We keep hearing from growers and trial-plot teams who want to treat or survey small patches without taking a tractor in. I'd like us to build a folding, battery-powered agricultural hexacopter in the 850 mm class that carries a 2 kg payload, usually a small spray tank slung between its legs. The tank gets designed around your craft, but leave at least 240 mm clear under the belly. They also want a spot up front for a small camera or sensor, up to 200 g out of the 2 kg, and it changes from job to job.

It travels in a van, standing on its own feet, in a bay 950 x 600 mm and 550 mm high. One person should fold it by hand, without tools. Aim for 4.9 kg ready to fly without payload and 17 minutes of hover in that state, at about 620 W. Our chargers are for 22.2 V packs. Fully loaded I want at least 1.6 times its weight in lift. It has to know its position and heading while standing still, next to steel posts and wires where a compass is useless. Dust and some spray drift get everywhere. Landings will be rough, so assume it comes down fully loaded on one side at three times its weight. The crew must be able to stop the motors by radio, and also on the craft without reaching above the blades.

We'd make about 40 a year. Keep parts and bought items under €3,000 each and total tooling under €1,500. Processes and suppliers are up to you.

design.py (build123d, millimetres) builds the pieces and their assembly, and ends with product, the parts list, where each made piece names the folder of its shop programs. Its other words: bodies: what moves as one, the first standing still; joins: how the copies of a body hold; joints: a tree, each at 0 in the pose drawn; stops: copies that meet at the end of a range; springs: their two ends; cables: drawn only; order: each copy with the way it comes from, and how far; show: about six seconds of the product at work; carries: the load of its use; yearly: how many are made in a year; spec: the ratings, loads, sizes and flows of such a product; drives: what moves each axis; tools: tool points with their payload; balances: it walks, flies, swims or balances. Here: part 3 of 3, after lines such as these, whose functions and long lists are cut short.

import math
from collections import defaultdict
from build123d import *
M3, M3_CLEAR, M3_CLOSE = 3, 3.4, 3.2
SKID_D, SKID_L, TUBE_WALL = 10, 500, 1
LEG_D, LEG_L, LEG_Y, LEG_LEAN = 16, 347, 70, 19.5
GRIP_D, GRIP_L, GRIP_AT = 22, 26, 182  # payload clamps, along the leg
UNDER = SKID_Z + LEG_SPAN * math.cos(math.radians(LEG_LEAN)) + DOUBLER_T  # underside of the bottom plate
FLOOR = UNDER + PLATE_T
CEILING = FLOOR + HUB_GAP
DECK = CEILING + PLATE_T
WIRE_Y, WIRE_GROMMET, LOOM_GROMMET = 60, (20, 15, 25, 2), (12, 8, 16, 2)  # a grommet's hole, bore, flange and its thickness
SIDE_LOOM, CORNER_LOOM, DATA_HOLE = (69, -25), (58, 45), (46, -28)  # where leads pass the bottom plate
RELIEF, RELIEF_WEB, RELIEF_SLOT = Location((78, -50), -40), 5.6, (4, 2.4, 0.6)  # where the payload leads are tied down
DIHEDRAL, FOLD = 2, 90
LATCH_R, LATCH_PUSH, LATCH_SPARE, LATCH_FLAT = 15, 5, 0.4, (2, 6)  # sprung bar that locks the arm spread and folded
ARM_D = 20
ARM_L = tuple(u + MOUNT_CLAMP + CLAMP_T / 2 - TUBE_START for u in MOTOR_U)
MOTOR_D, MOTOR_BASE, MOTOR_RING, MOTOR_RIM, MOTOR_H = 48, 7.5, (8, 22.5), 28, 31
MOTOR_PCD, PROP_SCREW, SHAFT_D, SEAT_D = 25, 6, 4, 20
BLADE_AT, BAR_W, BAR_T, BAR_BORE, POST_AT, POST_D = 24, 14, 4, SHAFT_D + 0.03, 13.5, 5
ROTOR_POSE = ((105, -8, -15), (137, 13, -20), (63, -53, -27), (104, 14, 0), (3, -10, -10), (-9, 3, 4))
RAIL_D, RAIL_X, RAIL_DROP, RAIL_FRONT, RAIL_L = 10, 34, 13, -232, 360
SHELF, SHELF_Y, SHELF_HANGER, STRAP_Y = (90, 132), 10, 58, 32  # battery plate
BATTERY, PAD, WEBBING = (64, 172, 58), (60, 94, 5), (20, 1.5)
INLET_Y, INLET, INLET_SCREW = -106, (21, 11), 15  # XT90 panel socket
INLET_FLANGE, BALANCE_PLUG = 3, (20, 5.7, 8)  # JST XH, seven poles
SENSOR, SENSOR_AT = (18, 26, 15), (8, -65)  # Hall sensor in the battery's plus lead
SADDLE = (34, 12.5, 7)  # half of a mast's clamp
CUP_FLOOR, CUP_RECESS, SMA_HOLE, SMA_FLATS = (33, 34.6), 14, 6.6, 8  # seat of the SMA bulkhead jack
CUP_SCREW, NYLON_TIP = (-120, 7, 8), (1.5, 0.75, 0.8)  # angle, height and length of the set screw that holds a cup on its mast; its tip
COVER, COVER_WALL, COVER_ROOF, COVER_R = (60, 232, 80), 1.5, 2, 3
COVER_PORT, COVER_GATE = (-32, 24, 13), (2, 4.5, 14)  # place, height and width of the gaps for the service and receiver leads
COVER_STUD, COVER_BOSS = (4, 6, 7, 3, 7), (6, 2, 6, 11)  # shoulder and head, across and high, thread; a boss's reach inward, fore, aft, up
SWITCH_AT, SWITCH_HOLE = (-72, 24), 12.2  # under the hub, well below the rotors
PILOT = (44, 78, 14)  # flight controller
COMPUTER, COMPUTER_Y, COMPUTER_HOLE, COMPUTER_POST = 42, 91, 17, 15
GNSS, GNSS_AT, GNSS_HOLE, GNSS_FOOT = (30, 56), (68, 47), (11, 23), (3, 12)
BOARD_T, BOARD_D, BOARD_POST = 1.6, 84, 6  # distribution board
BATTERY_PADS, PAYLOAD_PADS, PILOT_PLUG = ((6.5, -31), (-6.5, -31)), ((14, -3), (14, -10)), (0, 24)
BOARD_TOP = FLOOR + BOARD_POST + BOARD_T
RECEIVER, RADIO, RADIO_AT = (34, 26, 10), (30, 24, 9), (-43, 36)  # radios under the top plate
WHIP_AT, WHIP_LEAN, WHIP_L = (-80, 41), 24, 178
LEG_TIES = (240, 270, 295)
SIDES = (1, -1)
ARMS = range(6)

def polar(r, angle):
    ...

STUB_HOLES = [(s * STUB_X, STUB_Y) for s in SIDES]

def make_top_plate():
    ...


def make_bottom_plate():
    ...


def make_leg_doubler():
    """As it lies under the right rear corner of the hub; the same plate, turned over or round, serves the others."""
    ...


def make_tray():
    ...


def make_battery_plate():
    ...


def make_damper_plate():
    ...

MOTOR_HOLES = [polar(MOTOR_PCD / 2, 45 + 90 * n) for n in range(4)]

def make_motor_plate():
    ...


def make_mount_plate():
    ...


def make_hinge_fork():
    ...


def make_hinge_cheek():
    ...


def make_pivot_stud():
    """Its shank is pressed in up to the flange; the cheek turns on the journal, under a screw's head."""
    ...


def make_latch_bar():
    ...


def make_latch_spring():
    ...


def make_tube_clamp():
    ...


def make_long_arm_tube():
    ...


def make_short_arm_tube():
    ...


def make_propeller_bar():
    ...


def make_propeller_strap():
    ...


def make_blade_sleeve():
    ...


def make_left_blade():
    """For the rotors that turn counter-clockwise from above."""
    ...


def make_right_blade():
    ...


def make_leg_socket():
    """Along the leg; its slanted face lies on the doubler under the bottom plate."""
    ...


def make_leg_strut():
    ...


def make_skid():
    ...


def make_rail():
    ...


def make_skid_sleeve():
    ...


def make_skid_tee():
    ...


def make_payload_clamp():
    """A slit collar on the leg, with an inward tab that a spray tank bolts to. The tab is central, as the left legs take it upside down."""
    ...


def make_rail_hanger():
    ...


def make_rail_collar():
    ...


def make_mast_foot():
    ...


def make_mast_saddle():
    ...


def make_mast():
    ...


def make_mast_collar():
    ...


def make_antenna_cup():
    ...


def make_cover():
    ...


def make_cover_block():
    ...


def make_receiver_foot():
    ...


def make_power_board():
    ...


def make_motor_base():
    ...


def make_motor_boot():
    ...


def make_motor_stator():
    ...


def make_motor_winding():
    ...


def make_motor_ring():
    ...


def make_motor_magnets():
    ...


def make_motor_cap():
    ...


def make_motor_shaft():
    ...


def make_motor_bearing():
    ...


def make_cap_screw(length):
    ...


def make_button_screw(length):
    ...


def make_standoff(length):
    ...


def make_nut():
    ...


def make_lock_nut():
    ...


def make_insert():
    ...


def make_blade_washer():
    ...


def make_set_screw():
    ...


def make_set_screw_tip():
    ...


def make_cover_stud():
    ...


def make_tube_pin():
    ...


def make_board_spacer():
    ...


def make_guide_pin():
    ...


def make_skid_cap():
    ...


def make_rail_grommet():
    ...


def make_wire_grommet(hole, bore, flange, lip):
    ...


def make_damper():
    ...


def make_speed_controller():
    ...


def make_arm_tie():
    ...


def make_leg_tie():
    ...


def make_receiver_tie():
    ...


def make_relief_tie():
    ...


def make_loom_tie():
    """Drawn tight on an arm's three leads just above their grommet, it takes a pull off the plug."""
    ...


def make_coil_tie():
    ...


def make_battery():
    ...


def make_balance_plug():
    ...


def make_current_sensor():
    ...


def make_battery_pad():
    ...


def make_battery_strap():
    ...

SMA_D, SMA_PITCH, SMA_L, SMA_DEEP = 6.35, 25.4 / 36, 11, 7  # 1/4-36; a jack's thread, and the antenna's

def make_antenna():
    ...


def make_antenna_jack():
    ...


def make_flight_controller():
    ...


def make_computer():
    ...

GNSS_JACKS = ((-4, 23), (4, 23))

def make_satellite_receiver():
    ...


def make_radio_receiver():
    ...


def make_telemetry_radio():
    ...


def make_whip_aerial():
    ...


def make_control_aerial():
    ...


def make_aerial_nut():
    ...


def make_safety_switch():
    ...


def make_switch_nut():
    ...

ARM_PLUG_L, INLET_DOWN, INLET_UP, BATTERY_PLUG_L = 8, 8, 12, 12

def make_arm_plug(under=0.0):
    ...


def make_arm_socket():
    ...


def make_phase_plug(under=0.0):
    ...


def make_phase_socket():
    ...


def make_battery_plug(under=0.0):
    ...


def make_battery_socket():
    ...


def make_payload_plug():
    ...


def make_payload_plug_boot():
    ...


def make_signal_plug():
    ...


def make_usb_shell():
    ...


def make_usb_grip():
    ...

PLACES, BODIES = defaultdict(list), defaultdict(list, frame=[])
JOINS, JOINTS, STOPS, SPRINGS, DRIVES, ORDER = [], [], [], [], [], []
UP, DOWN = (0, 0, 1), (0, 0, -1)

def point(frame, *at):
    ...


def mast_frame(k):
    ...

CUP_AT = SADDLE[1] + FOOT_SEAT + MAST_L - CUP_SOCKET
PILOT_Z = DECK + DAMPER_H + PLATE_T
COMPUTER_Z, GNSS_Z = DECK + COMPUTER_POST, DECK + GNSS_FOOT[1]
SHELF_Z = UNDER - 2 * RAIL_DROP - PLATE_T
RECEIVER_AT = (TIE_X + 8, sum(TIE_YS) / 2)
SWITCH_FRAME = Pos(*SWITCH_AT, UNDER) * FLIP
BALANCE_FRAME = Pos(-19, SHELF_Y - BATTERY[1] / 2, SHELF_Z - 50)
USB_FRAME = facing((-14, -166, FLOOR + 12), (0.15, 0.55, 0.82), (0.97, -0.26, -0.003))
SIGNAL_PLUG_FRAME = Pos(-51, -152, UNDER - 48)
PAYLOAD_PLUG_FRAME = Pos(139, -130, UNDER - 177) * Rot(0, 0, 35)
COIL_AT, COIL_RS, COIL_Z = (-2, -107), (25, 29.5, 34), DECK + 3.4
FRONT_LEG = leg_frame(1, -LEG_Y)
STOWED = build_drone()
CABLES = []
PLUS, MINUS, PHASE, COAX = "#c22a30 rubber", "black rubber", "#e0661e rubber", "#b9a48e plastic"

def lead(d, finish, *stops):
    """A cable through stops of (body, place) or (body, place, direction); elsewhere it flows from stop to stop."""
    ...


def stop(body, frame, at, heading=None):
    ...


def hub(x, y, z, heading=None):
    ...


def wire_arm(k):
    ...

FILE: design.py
def wire_hub():
    fore, aft, right, left = (0, -1, 0), (0, 1, 0), (1, 0, 0), (-1, 0, 0)
    nose, tail, lid = -PILOT[1] / 2, PILOT[1] / 2, PILOT_Z + PILOT[2] - 3
    for (x, y), finish in zip(BATTERY_PADS, (PLUS, MINUS)):
        lead(6, finish, hub(x, SHELF_Y - BATTERY[1] / 2, SHELF_Z - 36, fore), hub(0.85 * x, INLET_Y, FLOOR - INLET_DOWN - BATTERY_PLUG_L, UP))
        inlet, pad = hub(0.85 * x, INLET_Y + INLET[1] / 2, FLOOR + 8, aft), hub(x, y, BOARD_TOP + 3, aft)
        ends = [hub(x, SENSOR_AT[1] - s * SENSOR[1] / 2, BOARD_TOP + 3.2, aft) for s in SIDES]
        for run in ((inlet, ends[0]), (ends[1], pad)) if finish == PLUS else ((inlet, *ends, pad),):
            lead(6, finish, *run)
    lead(2, MINUS, hub(*SENSOR_AT, FLOOR + SENSOR[2], UP), hub(3, -WIRE_Y - 4, DECK + 2, UP), hub(7, nose, PILOT_Z + 5, aft))
    lead(3, WHITE, stop("frame", BALANCE_FRAME, (0, 0, 32), fore), stop("frame", BALANCE_FRAME, (0, -10, 22), DOWN), stop("frame", BALANCE_FRAME, (0, -BALANCE_PLUG[1] / 2, 0), DOWN))
    for (x, y), shift in zip(PAYLOAD_PADS, (RELIEF_WEB / 4, -RELIEF_WEB / 4)):  # both poles are in red wire
        tied = [stop("frame", RELIEF, (u, shift, FLOOR + RELIEF_WEB / 4), right) for u in (-2, 4)]
        lead(RELIEF_WEB / 2, PLUS, hub(x, y, BOARD_TOP, UP), hub(30 + shift, -17 + shift, BOARD_TOP + 14.5), hub(58 + shift, -31 + shift, FLOOR + 15), *tied,
             hub(98 + shift, -68 + shift, FLOOR + 2), hub(116 + shift, -96 + shift, UNDER - 10), hub(133 + shift, -124 + shift, UNDER - 66), stop("frame", PAYLOAD_PLUG_FRAME, (shift, 0, 38), DOWN))
    lead(2.4, PLUS, hub(*PILOT_PLUG, BOARD_TOP, UP), hub(0, 42, FLOOR + 19, aft), hub(2, WIRE_Y + 3.5, DECK + 1, UP), hub(0, tail, PILOT_Z + 9, fore))
    lead(2, MINUS, hub(0, 31.5, lid, UP), hub(0, 52, DECK + 44, aft), hub(0, COMPUTER_Y + 3 - COMPUTER / 2, COMPUTER_Z + BOARD_T + 5, DOWN))
    for x, finish in ((2.5, PLUS), (-2.5, MINUS)):
        lead(1.4, finish, hub(x - 13, 31.5, lid, UP), hub(x - 11, 46, DECK + 33, aft), hub(0.3 * x - 3, WIRE_Y - 4, DECK + 4, DOWN), hub(0.3 * x - 3, WIRE_Y - 4, CEILING - 2, DOWN),
             hub(0.3 * x - 18, 36, FLOOR + 23), hub(-34, 18 + 0.3 * x, FLOOR + 25), hub(SWITCH_AT[0] + 10, 20 + 0.4 * x, FLOOR + 28), stop("frame", SWITCH_FRAME, (x, 0, -23), UP))
    lead(2, MINUS, hub(13, 31.5, lid, UP), hub(8, 50, DECK + 34, aft), hub(-2, WIRE_Y + 4, DECK + 2, DOWN), hub(-10, 52, CEILING - 10),
         hub(RADIO_AT[0] + RADIO[0] / 2, RADIO_AT[1], CEILING - 5, left))
    lead(1.8, COAX, hub(RADIO_AT[0] - RADIO[0] / 2, RADIO_AT[1], CEILING - 5, left), hub(*WHIP_AT, UNDER + 9, DOWN))
    face = RECEIVER_AT[0] + RECEIVER[0] / 2
    lead(2, "#e6dc46 plastic", hub(-13, 4.5, lid, UP), hub(-18, -3, DECK + 33), hub(-26.2, -18, DECK + 22), hub(-26.2, -18, DECK + 6), hub(-26.4, -7, DECK + 2.2, aft),
         hub(-33, 3, DECK + 2.2), hub(-43, 6, CEILING), hub(-46, -3, CEILING - 7), hub(-40, -16, CEILING - 9, fore), hub(face, RECEIVER_AT[1] + 8, CEILING - 5, left))
    for side, at in zip(SIDES, STUB_HOLES):
        lead(1.8, COAX, hub(face, RECEIVER_AT[1] - 3 - 3 * side, CEILING - 5, right), hub(-20 + 2 * side, -16, CEILING - 4, aft), hub(20 * side, 52, CEILING - 7, aft),
             hub(at[0], at[1] - 12, FLOOR + 17, aft), hub(*at, UNDER + 9, DOWN))
    for n, finish in enumerate((WHITE, "#e8955a plastic", "#1f9a78 plastic")):
        x = 1.6 * (n - 1)
        lead(1.4, finish, hub(x - 10, nose, PILOT_Z + 9, fore), hub(x - 10, -85, DECK + 13), hub(x - 12, -COVER[1] / 2, DECK + 10), hub(x - 23, -140, DECK + 8),
             hub(x - 41, -151, DECK - 14), hub(x - 50, -152, FLOOR), stop("frame", SIGNAL_PLUG_FRAME, (x, 0, 28), DOWN))
    # The satellite receiver's data lead is too long: its spare length is tied to the right front leg.
    bundle, near, low, high = FRONT_LEG * Rot(0, 0, 135), -LEG_D / 2 - 2.1, LEG_TIES[0] - 4, LEG_TIES[-1] + 4
    lead(4, MINUS, hub(GNSS_AT[0] + 14, GNSS_AT[1] + 9, GNSS_Z + 3.6, right), hub(99, 50, DECK - 4, DOWN), hub(94, 34, UNDER - 12), hub(76, -4, UNDER - 29),
         hub(82, -42, UNDER - 38), *[stop("frame", bundle, (2.05, near, z), DOWN) for z in (high, low)],
         stop("frame", bundle, (13, near - 5, low - 36), DOWN), stop("frame", bundle, (0, near - 5, low - 49), left), stop("frame", bundle, (-13, near - 5, low - 36), UP),
         *[stop("frame", bundle, (-2.05, near, z), UP) for z in (low, high)], hub(68, -42, UNDER - 29), hub(*DATA_HOLE, UNDER - 3, UP), hub(*DATA_HOLE, FLOOR + 6, UP),
         hub(34, -37, FLOOR + 21, (-0.8, -0.6, 0)), hub(14, -52, FLOOR + 21, (-0.8, -0.6, 0)), hub(1, -WIRE_Y - 1, CEILING + 1, (-0.2, -0.15, 1)), hub(1, nose, PILOT_Z + 9, aft))
    turns = [hub(*(a + b for a, b in zip(COIL_AT, polar(COIL_RS[2] - (COIL_RS[2] - COIL_RS[1]) * n / 8, -40 - 45 * n))), COIL_Z) for n in range(-1, 17)]
    lead(4, WHITE, hub(PILOT[0] / 2, COVER_PORT[0], PILOT_Z + 9, right), hub(COVER[0] / 2 + 3, COVER_PORT[0], PILOT_Z + 9, right),
         hub(53, -54, DECK + 17, fore), hub(39, -85, DECK + 7), *turns, hub(2, -138, DECK + 9), stop("frame", USB_FRAME, (0, 0, 27), DOWN))
    # The antennas' leads bow to the rear, by as much as their arms draw when they fold.
    bows = {0: ((130, 35, -13), (113, 66, -9), (103, 88, 4), (86, 85, 27)), 3: ((-140, 34, -9), (-104, 80, 5), (-52, 124, 7), (5, 150, 7), (46, 112, 24))}
    for (k, bow), (x, y) in zip(bows.items(), GNSS_JACKS[::-1]):
        foot, body = mast_frame(k), f"arm {k + 1}"
        lead(1.8, COAX, stop(body, foot, (0, 0, CUP_AT - SADDLE[1] + CUP_FLOOR[0] - 10), DOWN), stop(body, foot, (0, -2.5, 5.5), DOWN),
             stop(body, foot, (0, 4.5, -1.5), aft), stop(body, foot, (0, 15, -1.5), aft), *[hub(u, v, DECK + w) for u, v, w in bow], hub(GNSS_AT[0] + x, GNSS_AT[1] + y, GNSS_Z + 8, DOWN))


CARBON, BLACK, YELLOW, WHITE, RED = "#262628 plastic", "black anodised", "#eaa21c plastic", "#f1efec plastic", "#b3262c plastic"
for arm_number in ARMS:
    wire_arm(arm_number)
wire_hub()

# ---------------------------------------------------------------- product

LAMINATE, ALLOY, STRONG_ALLOY, STEEL = "phenolic laminate", "aluminium 6061-T6", "aluminium 7075-T6", "alloy steel 42CrMo4"
MOTOR = "brushless outrunner motor 4114, 320 KV, 22.2 V 22 A, shaft 4, rubber-sealed bearings"
MADE = {
    **dict.fromkeys(("Top plate", "Bottom plate", "Leg doubler", "Battery plate", "Motor plate", "Hinge fork", "Hinge cheek"), (STRONG_ALLOY, BLACK)),
    **dict.fromkeys(("Tray", "Damper plate", "Mount plate"), (LAMINATE, CARBON)),
    **dict.fromkeys(("Tube clamp", "Leg socket", "Rail hanger"), (ALLOY, BLACK)),
    **dict.fromkeys(("Skid tee", "Mast collar", "Rail collar", "Cover block"), ("PETG", "black plastic")),
    **dict.fromkeys(("Cover", "Payload clamp", "Mast saddle"), ("PETG", WHITE)),
    **dict.fromkeys(("Mast foot", "Antenna cup"), ("PETG", YELLOW)),
    **dict.fromkeys(("Skid sleeve", "Battery pad"), ("foam", "black foam")),
    "Receiver foot": ("PETG", RED), "Mast": (ALLOY, "plain aluminium"), **dict.fromkeys(("Latch bar", "Pivot stud"), (STEEL, "nickel")),
    "Latch spring": ("stainless steel 304", "stainless steel"), "Power board": ("FR4", "black"),
}


def unit(name, material, finish, grams, **words):
    return {"bought": name, "material": material, "finish": finish, "grams": grams, **words}


def thread(male, holes, start, end, d=M3, pitch=0.5):
    return [{"male": male, "d": d, "pitch": pitch, "from": [*at, start], "to": [*at, end]} for at in holes]


def tie_unit(size, finish, grams=0.8):
    return unit(f"cable tie {size}, nylon", "pa66", finish, grams, flexible=True)


def carbon_tube(d, length, note=""):
    grams = 1.55e-3 * math.pi * (d - TUBE_WALL) * TUBE_WALL * length
    return unit(f"roll-wrapped carbon tube {d} x {d - 2 * TUBE_WALL}, cut to {length:g}{note}", "carbon fibre", CARBON, round(grams, 1))


PROPELLER = "folding carbon propeller 15.7 x 7.7 inch with hub and friction pivots, balanced, sold as a left and right pair"
PACK = "lithium polymer flight battery 6S 22.2 V 10 Ah 25 C, with balance lead"
WHIP, SWITCH = "915 MHz whip aerial on an SMA bulkhead", "panel push button 12 mm, latching, flush, 2 A"
SET_SCREW = "set screw with nylon tip M3 x 8, socket 1.5"
USB, XT60 = "white USB-A service lead plug", "XT60 plug, female, with boot, 30 A"
BOUGHT = {
    "Motor base": unit(MOTOR, "aluminium", "plain aluminium", 22, threads=thread(False, MOTOR_HOLES, 0, 5)),
    "Motor stator": unit(MOTOR, "silicon steel", "dark grey paint", 50),
    "Motor winding": unit(MOTOR, "copper", "copper", 28),
    "Motor boot": unit(MOTOR, "pvc", "black plastic", 1),
    "Motor bearing": unit(MOTOR, "bearing steel", "steel", 1),
    "Motor cap": unit(MOTOR, "aluminium", "plain aluminium", 13, threads=thread(False, [(0, s * PROP_SCREW) for s in SIDES], MOTOR_H, MOTOR_H - 5.5)),
    "Motor ring": unit(MOTOR, "steel", "black paint", 22),
    "Motor magnets": unit(MOTOR, "neodymium", "nickel", 18),
    "Motor shaft": unit(MOTOR, "hardened steel", "steel", 3.5),
    **dict.fromkeys(("Left blade", "Right blade"), unit(PROPELLER, "carbon fibre", "#2e2c2c plastic", 13)),
    "Propeller bar": unit(PROPELLER, "aluminium", BLACK, 10, threads=thread(False, [(s * BLADE_AT, 0) for s in SIDES], 0, BAR_T)),
    "Propeller strap": unit(PROPELLER, "aluminium", BLACK, 3.9),
    "Blade sleeve": unit(PROPELLER, "brass", "brass", 0.55),
    "Blade washer": unit(PROPELLER, "nylon", "black plastic", 0.08),
    "Blade screw": unit(PROPELLER, "alloy steel 12.9", "blackened steel", 1.1, threads=thread(True, [(0, 0)], 0, -12)),
    "Long arm tube": carbon_tube(ARM_D, ARM_L[0], " and drilled"), "Short arm tube": carbon_tube(ARM_D, ARM_L[1], " and drilled"),
    "Leg strut": carbon_tube(LEG_D, LEG_L), "Skid": carbon_tube(SKID_D, SKID_L), "Rail": carbon_tube(RAIL_D, RAIL_L),
    "Speed controller": unit("brushless speed controller 40 A, 6S, sleeved", "circuit board in heat-shrink sleeve", "#202226 plastic", 32),
    "Phase plug": unit("MR30 plug, three poles, 15 A, 30 A peak", "nylon", "black plastic", 1.5),
    "Phase socket": unit("MR30 socket, three poles, 15 A, 30 A peak", "nylon", "black plastic", 1.5),
    "Arm socket": unit("XT30PW socket, 30 A peak", "nylon", YELLOW, 1.5),
    "Arm plug": unit("XT30U plug, 30 A peak", "nylon", YELLOW, 1),
    "Battery socket": unit("XT90 panel socket with two brass M3 nuts, 90 A, 120 A peak", "nylon", "#c8702a plastic", 10, threads=thread(False, [(s * INLET_SCREW, 0) for s in SIDES], 0, INLET_FLANGE)),
    "Battery plug": unit("XT90-S anti-spark plug, 90 A, 120 A peak", "nylon", YELLOW, 8),
    "Battery": unit(PACK, "lithium polymer", "#202226 plastic", 1350),
    "Balance plug": unit(PACK, "nylon", WHITE, 0.7),
    "Current sensor": unit("Hall current sensor 200 A, 5 V, sleeved", "circuit board in heat-shrink sleeve", "black plastic", 16),
    "Battery strap": unit("hook-and-loop battery strap 20 x 350", "nylon webbing", "black fabric", 6, flexible=True),
    "Flight controller": unit("flight controller with gyroscopes, accelerometers and barometer, 5 V 2.5 W", "cased circuit board", "black plastic", 45),
    "Companion computer": unit("single-board computer 42 x 42 with heat sink, 5 V 2 W", "circuit board", "#1d4f8c plastic", 28),
    "Satellite receiver": unit("dual-antenna RTK satellite receiver board, 5 V 1 W", "circuit board", "#4a5058 plastic", 14),
    "Radio receiver": unit("2.4 GHz radio control receiver with two aerial leads, 5 V 0.3 W", "cased circuit board", "black plastic", 12),
    "Telemetry radio": unit("915 MHz telemetry radio, 5 V 0.5 W", "cased circuit board", "black plastic", 12),
    "Antenna": unit("helical satellite antenna 27.5 x 59, SMA", "plastic on brass", "black plastic", 20, threads=thread(False, [(0, 0)], 0, SMA_DEEP, SMA_D, SMA_PITCH)),
    "Antenna jack": unit("SMA bulkhead jack 1/4-36 on a coaxial lead", "brass", "gold", 3, threads=thread(True, [(0, 0)], 0, SMA_L, SMA_D, SMA_PITCH)),
    "Whip aerial": unit(WHIP, "plastic on brass", "black plastic", 18, threads=thread(True, [(0, 0)], 0, 9, SMA_D, SMA_PITCH)),
    "Control aerial": unit("2.4 GHz rod aerial on an SMA bulkhead", "plastic on brass", "black plastic", 9, threads=thread(True, [(0, 0)], 0, 9, SMA_D, SMA_PITCH)),
    "Aerial nut": unit("SMA bulkhead nut 1/4-36", "brass", "gold", 0.4, threads=thread(False, [(0, 0)], 0, 2, SMA_D, SMA_PITCH)),
    "Safety switch": unit(SWITCH, "stainless steel 304", "stainless steel", 5.8, threads=thread(True, [(0, 0)], 0, -12, 12, 0.75)),
    "Switch nut": unit("panel nut M12 x 0.75", "brass", "nickel", 1.1, threads=thread(False, [(0, 0)], 0, 3, 12, 0.75)),
    "USB shell": unit(USB, "stainless steel 304", "nickel", 1.3),
    "USB grip": unit(USB, "pvc", WHITE, 4),
    "Signal plug": unit("four-pole signal plug", "nylon", WHITE, 3),
    "Payload plug": unit(XT60, "nylon", YELLOW, 3.5),
    "Payload plug boot": unit(XT60, "pvc", "black plastic", 2),
    "Damper": unit("rubber damping ball 11 x 9, for 6 mm holes", "silicone", "#4db8d8 rubber", 0.7),
    "Rail grommet": unit("rubber grommet for a 13 mm hole, 13 x 9.5, 6 mm panel", "rubber", "black rubber", 1),
    "Wire grommet": unit("rubber grommet for a 20 mm hole, 20 x 15, 2 mm panel", "rubber", "black rubber", 1.99),
    "Loom grommet": unit("rubber grommet for a 12 mm hole, 12 x 8, 2 mm panel", "rubber", "black rubber", 0.95),
    "Skid cap": unit("rubber end cap for 10 mm tube", "rubber", "black rubber", 1.1),
    "Arm tie": tie_unit("3.6 x 200", RED), "Leg tie": tie_unit("3.6 x 140", RED), "Receiver tie": tie_unit("3.6 x 140", RED),
    "Relief tie": tie_unit("2.5 x 100", RED, 0.25), "Loom tie": tie_unit("2.5 x 100", RED, 0.25), "Coil tie": tie_unit("3.6 x 140", "#e6dc46 plastic"),
    "Board spacer": unit("round spacer M3 x 6, bore 3.2, outside 6, nylon", "pa6", "black plastic", 0.14),
    "Standoff M3x15": unit("nylon board standoff M3 x 15, tapped through", "nylon", "black plastic", 0.4, threads=thread(False, [(0, 0)], 0, COMPUTER_POST)),
    **{f"Screw M3x{n}": {"bought": f"ISO4762 M3x{n}", "finish": "blackened steel"} for n in (6, 8, 10, 12, 14, 35, 40)},
    **{f"Button screw M3x{n}": {"bought": f"ISO7380 M3x{n}", "finish": "stainless steel"} for n in (5, 8, 14, 20, 35)},
    "Lock nut": {"bought": "ISO10511 M3", "finish": "blackened steel"}, "Nut": {"bought": "ISO4032 M3", "finish": "blackened steel"}, "Insert": {"bought": "INSERT M3x4"},
    "Guide pin": {"bought": "ISO2338 2.5x22"},
    "Set screw": unit(SET_SCREW, "steel, 45H", "blackened steel", 0.28, threads=thread(True, [(0, 0)], NYLON_TIP[1], CUP_SCREW[2])),
    "Set screw tip": unit(SET_SCREW, "pa66", WHITE, 0.003),
    "Tube pin": unit("slotted spring pin ISO 8752 2 x 6, heavy duty", "spring steel", "blackened steel", 0.09, flexible=True),
    "Cover stud": unit("shoulder screw 4 x 6, M3, 12.9", "alloy steel 12.9", "blackened steel", 1.7, threads=thread(True, [(0, 0)], -1.5, -COVER_STUD[4])),
}

THRUST = 23  # newtons of one rotor at full power
SPIN = {f"rotor {k + 1}": 1 if k % 2 else -1 for k in ARMS}
STRAIGHT = {f"blade {k + 1}{letter}": -pose for k in ARMS for letter, pose in zip("ab", ROTOR_POSE[k][1:])}
LATCHES = [f"latch {k + 1}" for k in ARMS]
PARKED = {name: value + SPIN.get(name, 0) * 2160 for stowed in STOWED for name, value in stowed.items()}

product = {
    "name": "Folding hexacopter 850",
    "yearly": 40,
    "pieces": {**{name: {"folder": name.lower().replace(" ", "_"), "material": material, "finish": finish} for name, (material, finish) in MADE.items()}, **BOUGHT},
    "bodies": dict(BODIES), "joins": JOINS, "joints": JOINTS, "stops": STOPS, "springs": SPRINGS, "drives": DRIVES, "cables": CABLES, "order": ORDER,
    "balances": True,  # it flies
    "tools": [{"on": "Payload clamp-1", "at": [0, 0, point(FRONT_LEG, 0, 0, GRIP_AT)[2]], "payload_kg": 2}],
    "carries": [{"on": [f"Payload clamp-{n}" for n in range(1, 5)], "newtons": 20}],
    "show": [{"move": {**STRAIGHT, **{name: hand * 360 for name, hand in SPIN.items()}}, "seconds": 0.8},
             {"move": {name: hand * 2160 for name, hand in SPIN.items()}, "seconds": 2.6, "steady": True},
             {"move": PARKED, "seconds": 0.8},
             {"move": dict.fromkeys(LATCHES, LATCH_PUSH), "seconds": 0.2},
             {"move": {f"fold {k + 1}": FOLD for k in ARMS}, "seconds": 1.4},
             {"move": dict.fromkeys(LATCHES, 0), "seconds": 0.2}],
    "spec": {"grams": 4900, "volts": 22.2, "watts": 620, "run_hours": 0.28,
             "loads": [{"on": f"Motor plate-{k + 1}", "newtons": THRUST, "way": UP} for k in (0, 1)]},
}


def placed(name, piece):
    return [place * piece for place in PLACES[name]]


if __name__ == "__main__":
    assembly = Compound(children=[
        *placed("Top plate", make_top_plate()),  # Top plate
        *placed("Bottom plate", make_bottom_plate()),  # Bottom plate
        *placed("Leg doubler", make_leg_doubler()),  # Leg doubler
        *placed("Tray", make_tray()),  # Tray
        *placed("Battery plate", make_battery_plate()),  # Battery plate
        *placed("Damper plate", make_damper_plate()),  # Damper plate
        *placed("Motor plate", make_motor_plate()),  # Motor plate
        *placed("Mount plate", make_mount_plate()),  # Mount plate
        *placed("Hinge fork", make_hinge_fork()),  # Hinge fork
        *placed("Hinge cheek", make_hinge_cheek()),  # Hinge cheek
        *placed("Tube clamp", make_tube_clamp()),  # Tube clamp
        *placed("Propeller bar", make_propeller_bar()),  # Propeller bar
        *placed("Propeller strap", make_propeller_strap()),  # Propeller strap

        *placed("Leg socket", make_leg_socket()),  # Leg socket
        *placed("Rail hanger", make_rail_hanger()),  # Rail hanger
        *placed("Rail collar", make_rail_collar()),  # Rail collar
        *placed("Long arm tube", make_long_arm_tube()),  # Long arm tube
        *placed("Short arm tube", make_short_arm_tube()),  # Short arm tube
        *placed("Leg strut", make_leg_strut()),  # Leg strut
        *placed("Skid", make_skid()),  # Skid
        *placed("Rail", make_rail()),  # Rail
        *placed("Left blade", make_left_blade()),  # Left blade
        *placed("Right blade", make_right_blade()),  # Right blade
        *placed("Skid tee", make_skid_tee()),  # Skid tee
        *placed("Mast collar", make_mast_collar()),  # Mast collar
        *placed("Cover", make_cover()),  # Cover
        *placed("Cover block", make_cover_block()),  # Cover block
        *placed("Payload clamp", make_payload_clamp()),  # Payload clamp
        *placed("Mast saddle", make_mast_saddle()),  # Mast saddle
        *placed("Mast foot", make_mast_foot()),  # Mast foot
        *placed("Antenna cup", make_antenna_cup()),  # Antenna cup
        *placed("Skid sleeve", make_skid_sleeve()),  # Skid sleeve
        *placed("Battery pad", make_battery_pad()),  # Battery pad
        *placed("Receiver foot", make_receiver_foot()),  # Receiver foot
        *placed("Mast", make_mast()),  # Mast
        *placed("Pivot stud", make_pivot_stud()),  # Pivot stud
        *placed("Blade sleeve", make_blade_sleeve()),  # Blade sleeve
        *placed("Latch bar", make_latch_bar()),  # Latch bar
        *placed("Latch spring", make_latch_spring()),  # Latch spring
        *placed("Power board", make_power_board()),  # Power board
        *placed("Motor base", make_motor_base()),  # Motor base
        *placed("Motor stator", make_motor_stator()),  # Motor stator
        *placed("Motor winding", make_motor_winding()),  # Motor winding
        *placed("Motor boot", make_motor_boot()),  # Motor boot
        *placed("Motor bearing", make_motor_bearing()),  # Motor bearing
        *placed("Motor cap", make_motor_cap()),  # Motor cap
        *placed("Motor ring", make_motor_ring()),  # Motor ring
        *placed("Motor magnets", make_motor_magnets()),  # Motor magnets
        *placed("Motor shaft", make_motor_shaft()),  # Motor shaft
        *placed("Speed controller", make_speed_controller()),  # Speed controller
        *placed("Phase plug", make_phase_plug()),  # Phase plug
        *placed("Phase socket", make_phase_socket()),  # Phase socket
        *placed("Arm socket", make_arm_socket()),  # Arm socket
        *placed("Arm plug", make_arm_plug()),  # Arm plug
        *placed("Battery socket", make_battery_socket()),  # Battery socket
        *placed("Battery plug", make_battery_plug()),  # Battery plug
        *placed("Battery", make_battery()),  # Battery
        *placed("Balance plug", make_balance_plug()),  # Balance plug
        *placed("Current sensor", make_current_sensor()),  # Current sensor
        *placed("Battery strap", make_battery_strap()),  # Battery strap
        *placed("Flight controller", make_flight_controller()),  # Flight controller
        *placed("Companion computer", make_computer()),  # Companion computer
        *placed("Satellite receiver", make_satellite_receiver()),  # Satellite receiver
        *placed("Radio receiver", make_radio_receiver()),  # Radio receiver
        *placed("Telemetry radio", make_telemetry_radio()),  # Telemetry radio
        *placed("Antenna", make_antenna()),  # Antenna
        *placed("Antenna jack", make_antenna_jack()),  # Antenna jack
        *placed("Whip aerial", make_whip_aerial()),  # Whip aerial
        *placed("Control aerial", make_control_aerial()),  # Control aerial
        *placed("Aerial nut", make_aerial_nut()),  # Aerial nut
        *placed("Safety switch", make_safety_switch()),  # Safety switch
        *placed("Switch nut", make_switch_nut()),  # Switch nut
        *placed("USB shell", make_usb_shell()),  # USB shell
        *placed("USB grip", make_usb_grip()),  # USB grip
        *placed("Signal plug", make_signal_plug()),  # Signal plug
        *placed("Payload plug", make_payload_plug()),  # Payload plug
        *placed("Payload plug boot", make_payload_plug_boot()),  # Payload plug boot
        *placed("Damper", make_damper()),  # Damper
        *placed("Rail grommet", make_rail_grommet()),  # Rail grommet
        *placed("Wire grommet", make_wire_grommet(*WIRE_GROMMET)),  # Wire grommet
        *placed("Loom grommet", make_wire_grommet(*LOOM_GROMMET)),  # Loom grommet
        *placed("Skid cap", make_skid_cap()),  # Skid cap
        *placed("Arm tie", make_arm_tie()),  # Arm tie
        *placed("Leg tie", make_leg_tie()),  # Leg tie
        *placed("Receiver tie", make_receiver_tie()),  # Receiver tie
        *placed("Relief tie", make_relief_tie()),  # Relief tie
        *placed("Loom tie", make_loom_tie()),  # Loom tie
        *placed("Coil tie", make_coil_tie()),  # Coil tie
        *placed("Board spacer", make_board_spacer()),  # Board spacer
        *placed("Standoff M3x15", make_standoff(COMPUTER_POST)),  # Standoff M3x15
        *placed("Screw M3x6", make_cap_screw(6)),  # Screw M3x6
        *placed("Screw M3x8", make_cap_screw(8)),  # Screw M3x8
        *placed("Screw M3x10", make_cap_screw(10)),  # Screw M3x10
        *placed("Screw M3x12", make_cap_screw(12)),  # Screw M3x12
        *placed("Screw M3x14", make_cap_screw(14)),  # Screw M3x14
        *placed("Screw M3x35", make_cap_screw(35)),  # Screw M3x35
        *placed("Screw M3x40", make_cap_screw(40)),  # Screw M3x40
        *placed("Button screw M3x5", make_button_screw(5)),  # Button screw M3x5
        *placed("Button screw M3x8", make_button_screw(8)),  # Button screw M3x8
        *placed("Button screw M3x14", make_button_screw(14)),  # Button screw M3x14
        *placed("Button screw M3x20", make_button_screw(20)),  # Button screw M3x20
        *placed("Button screw M3x35", make_button_screw(35)),  # Button screw M3x35
        *placed("Nut", make_nut()),  # Nut
        *placed("Lock nut", make_lock_nut()),  # Lock nut
        *placed("Insert", make_insert()),  # Insert
        *placed("Blade washer", make_blade_washer()),  # Blade washer
        *placed("Blade screw", make_cap_screw(12)),  # Blade screw
        *placed("Guide pin", make_guide_pin()),  # Guide pin
        *placed("Tube pin", make_tube_pin()),  # Tube pin
        *placed("Cover stud", make_cover_stud()),  # Cover stud
        *placed("Set screw", make_set_screw()),  # Set screw
        *placed("Set screw tip", make_set_screw_tip()),  # Set screw tip
    ])
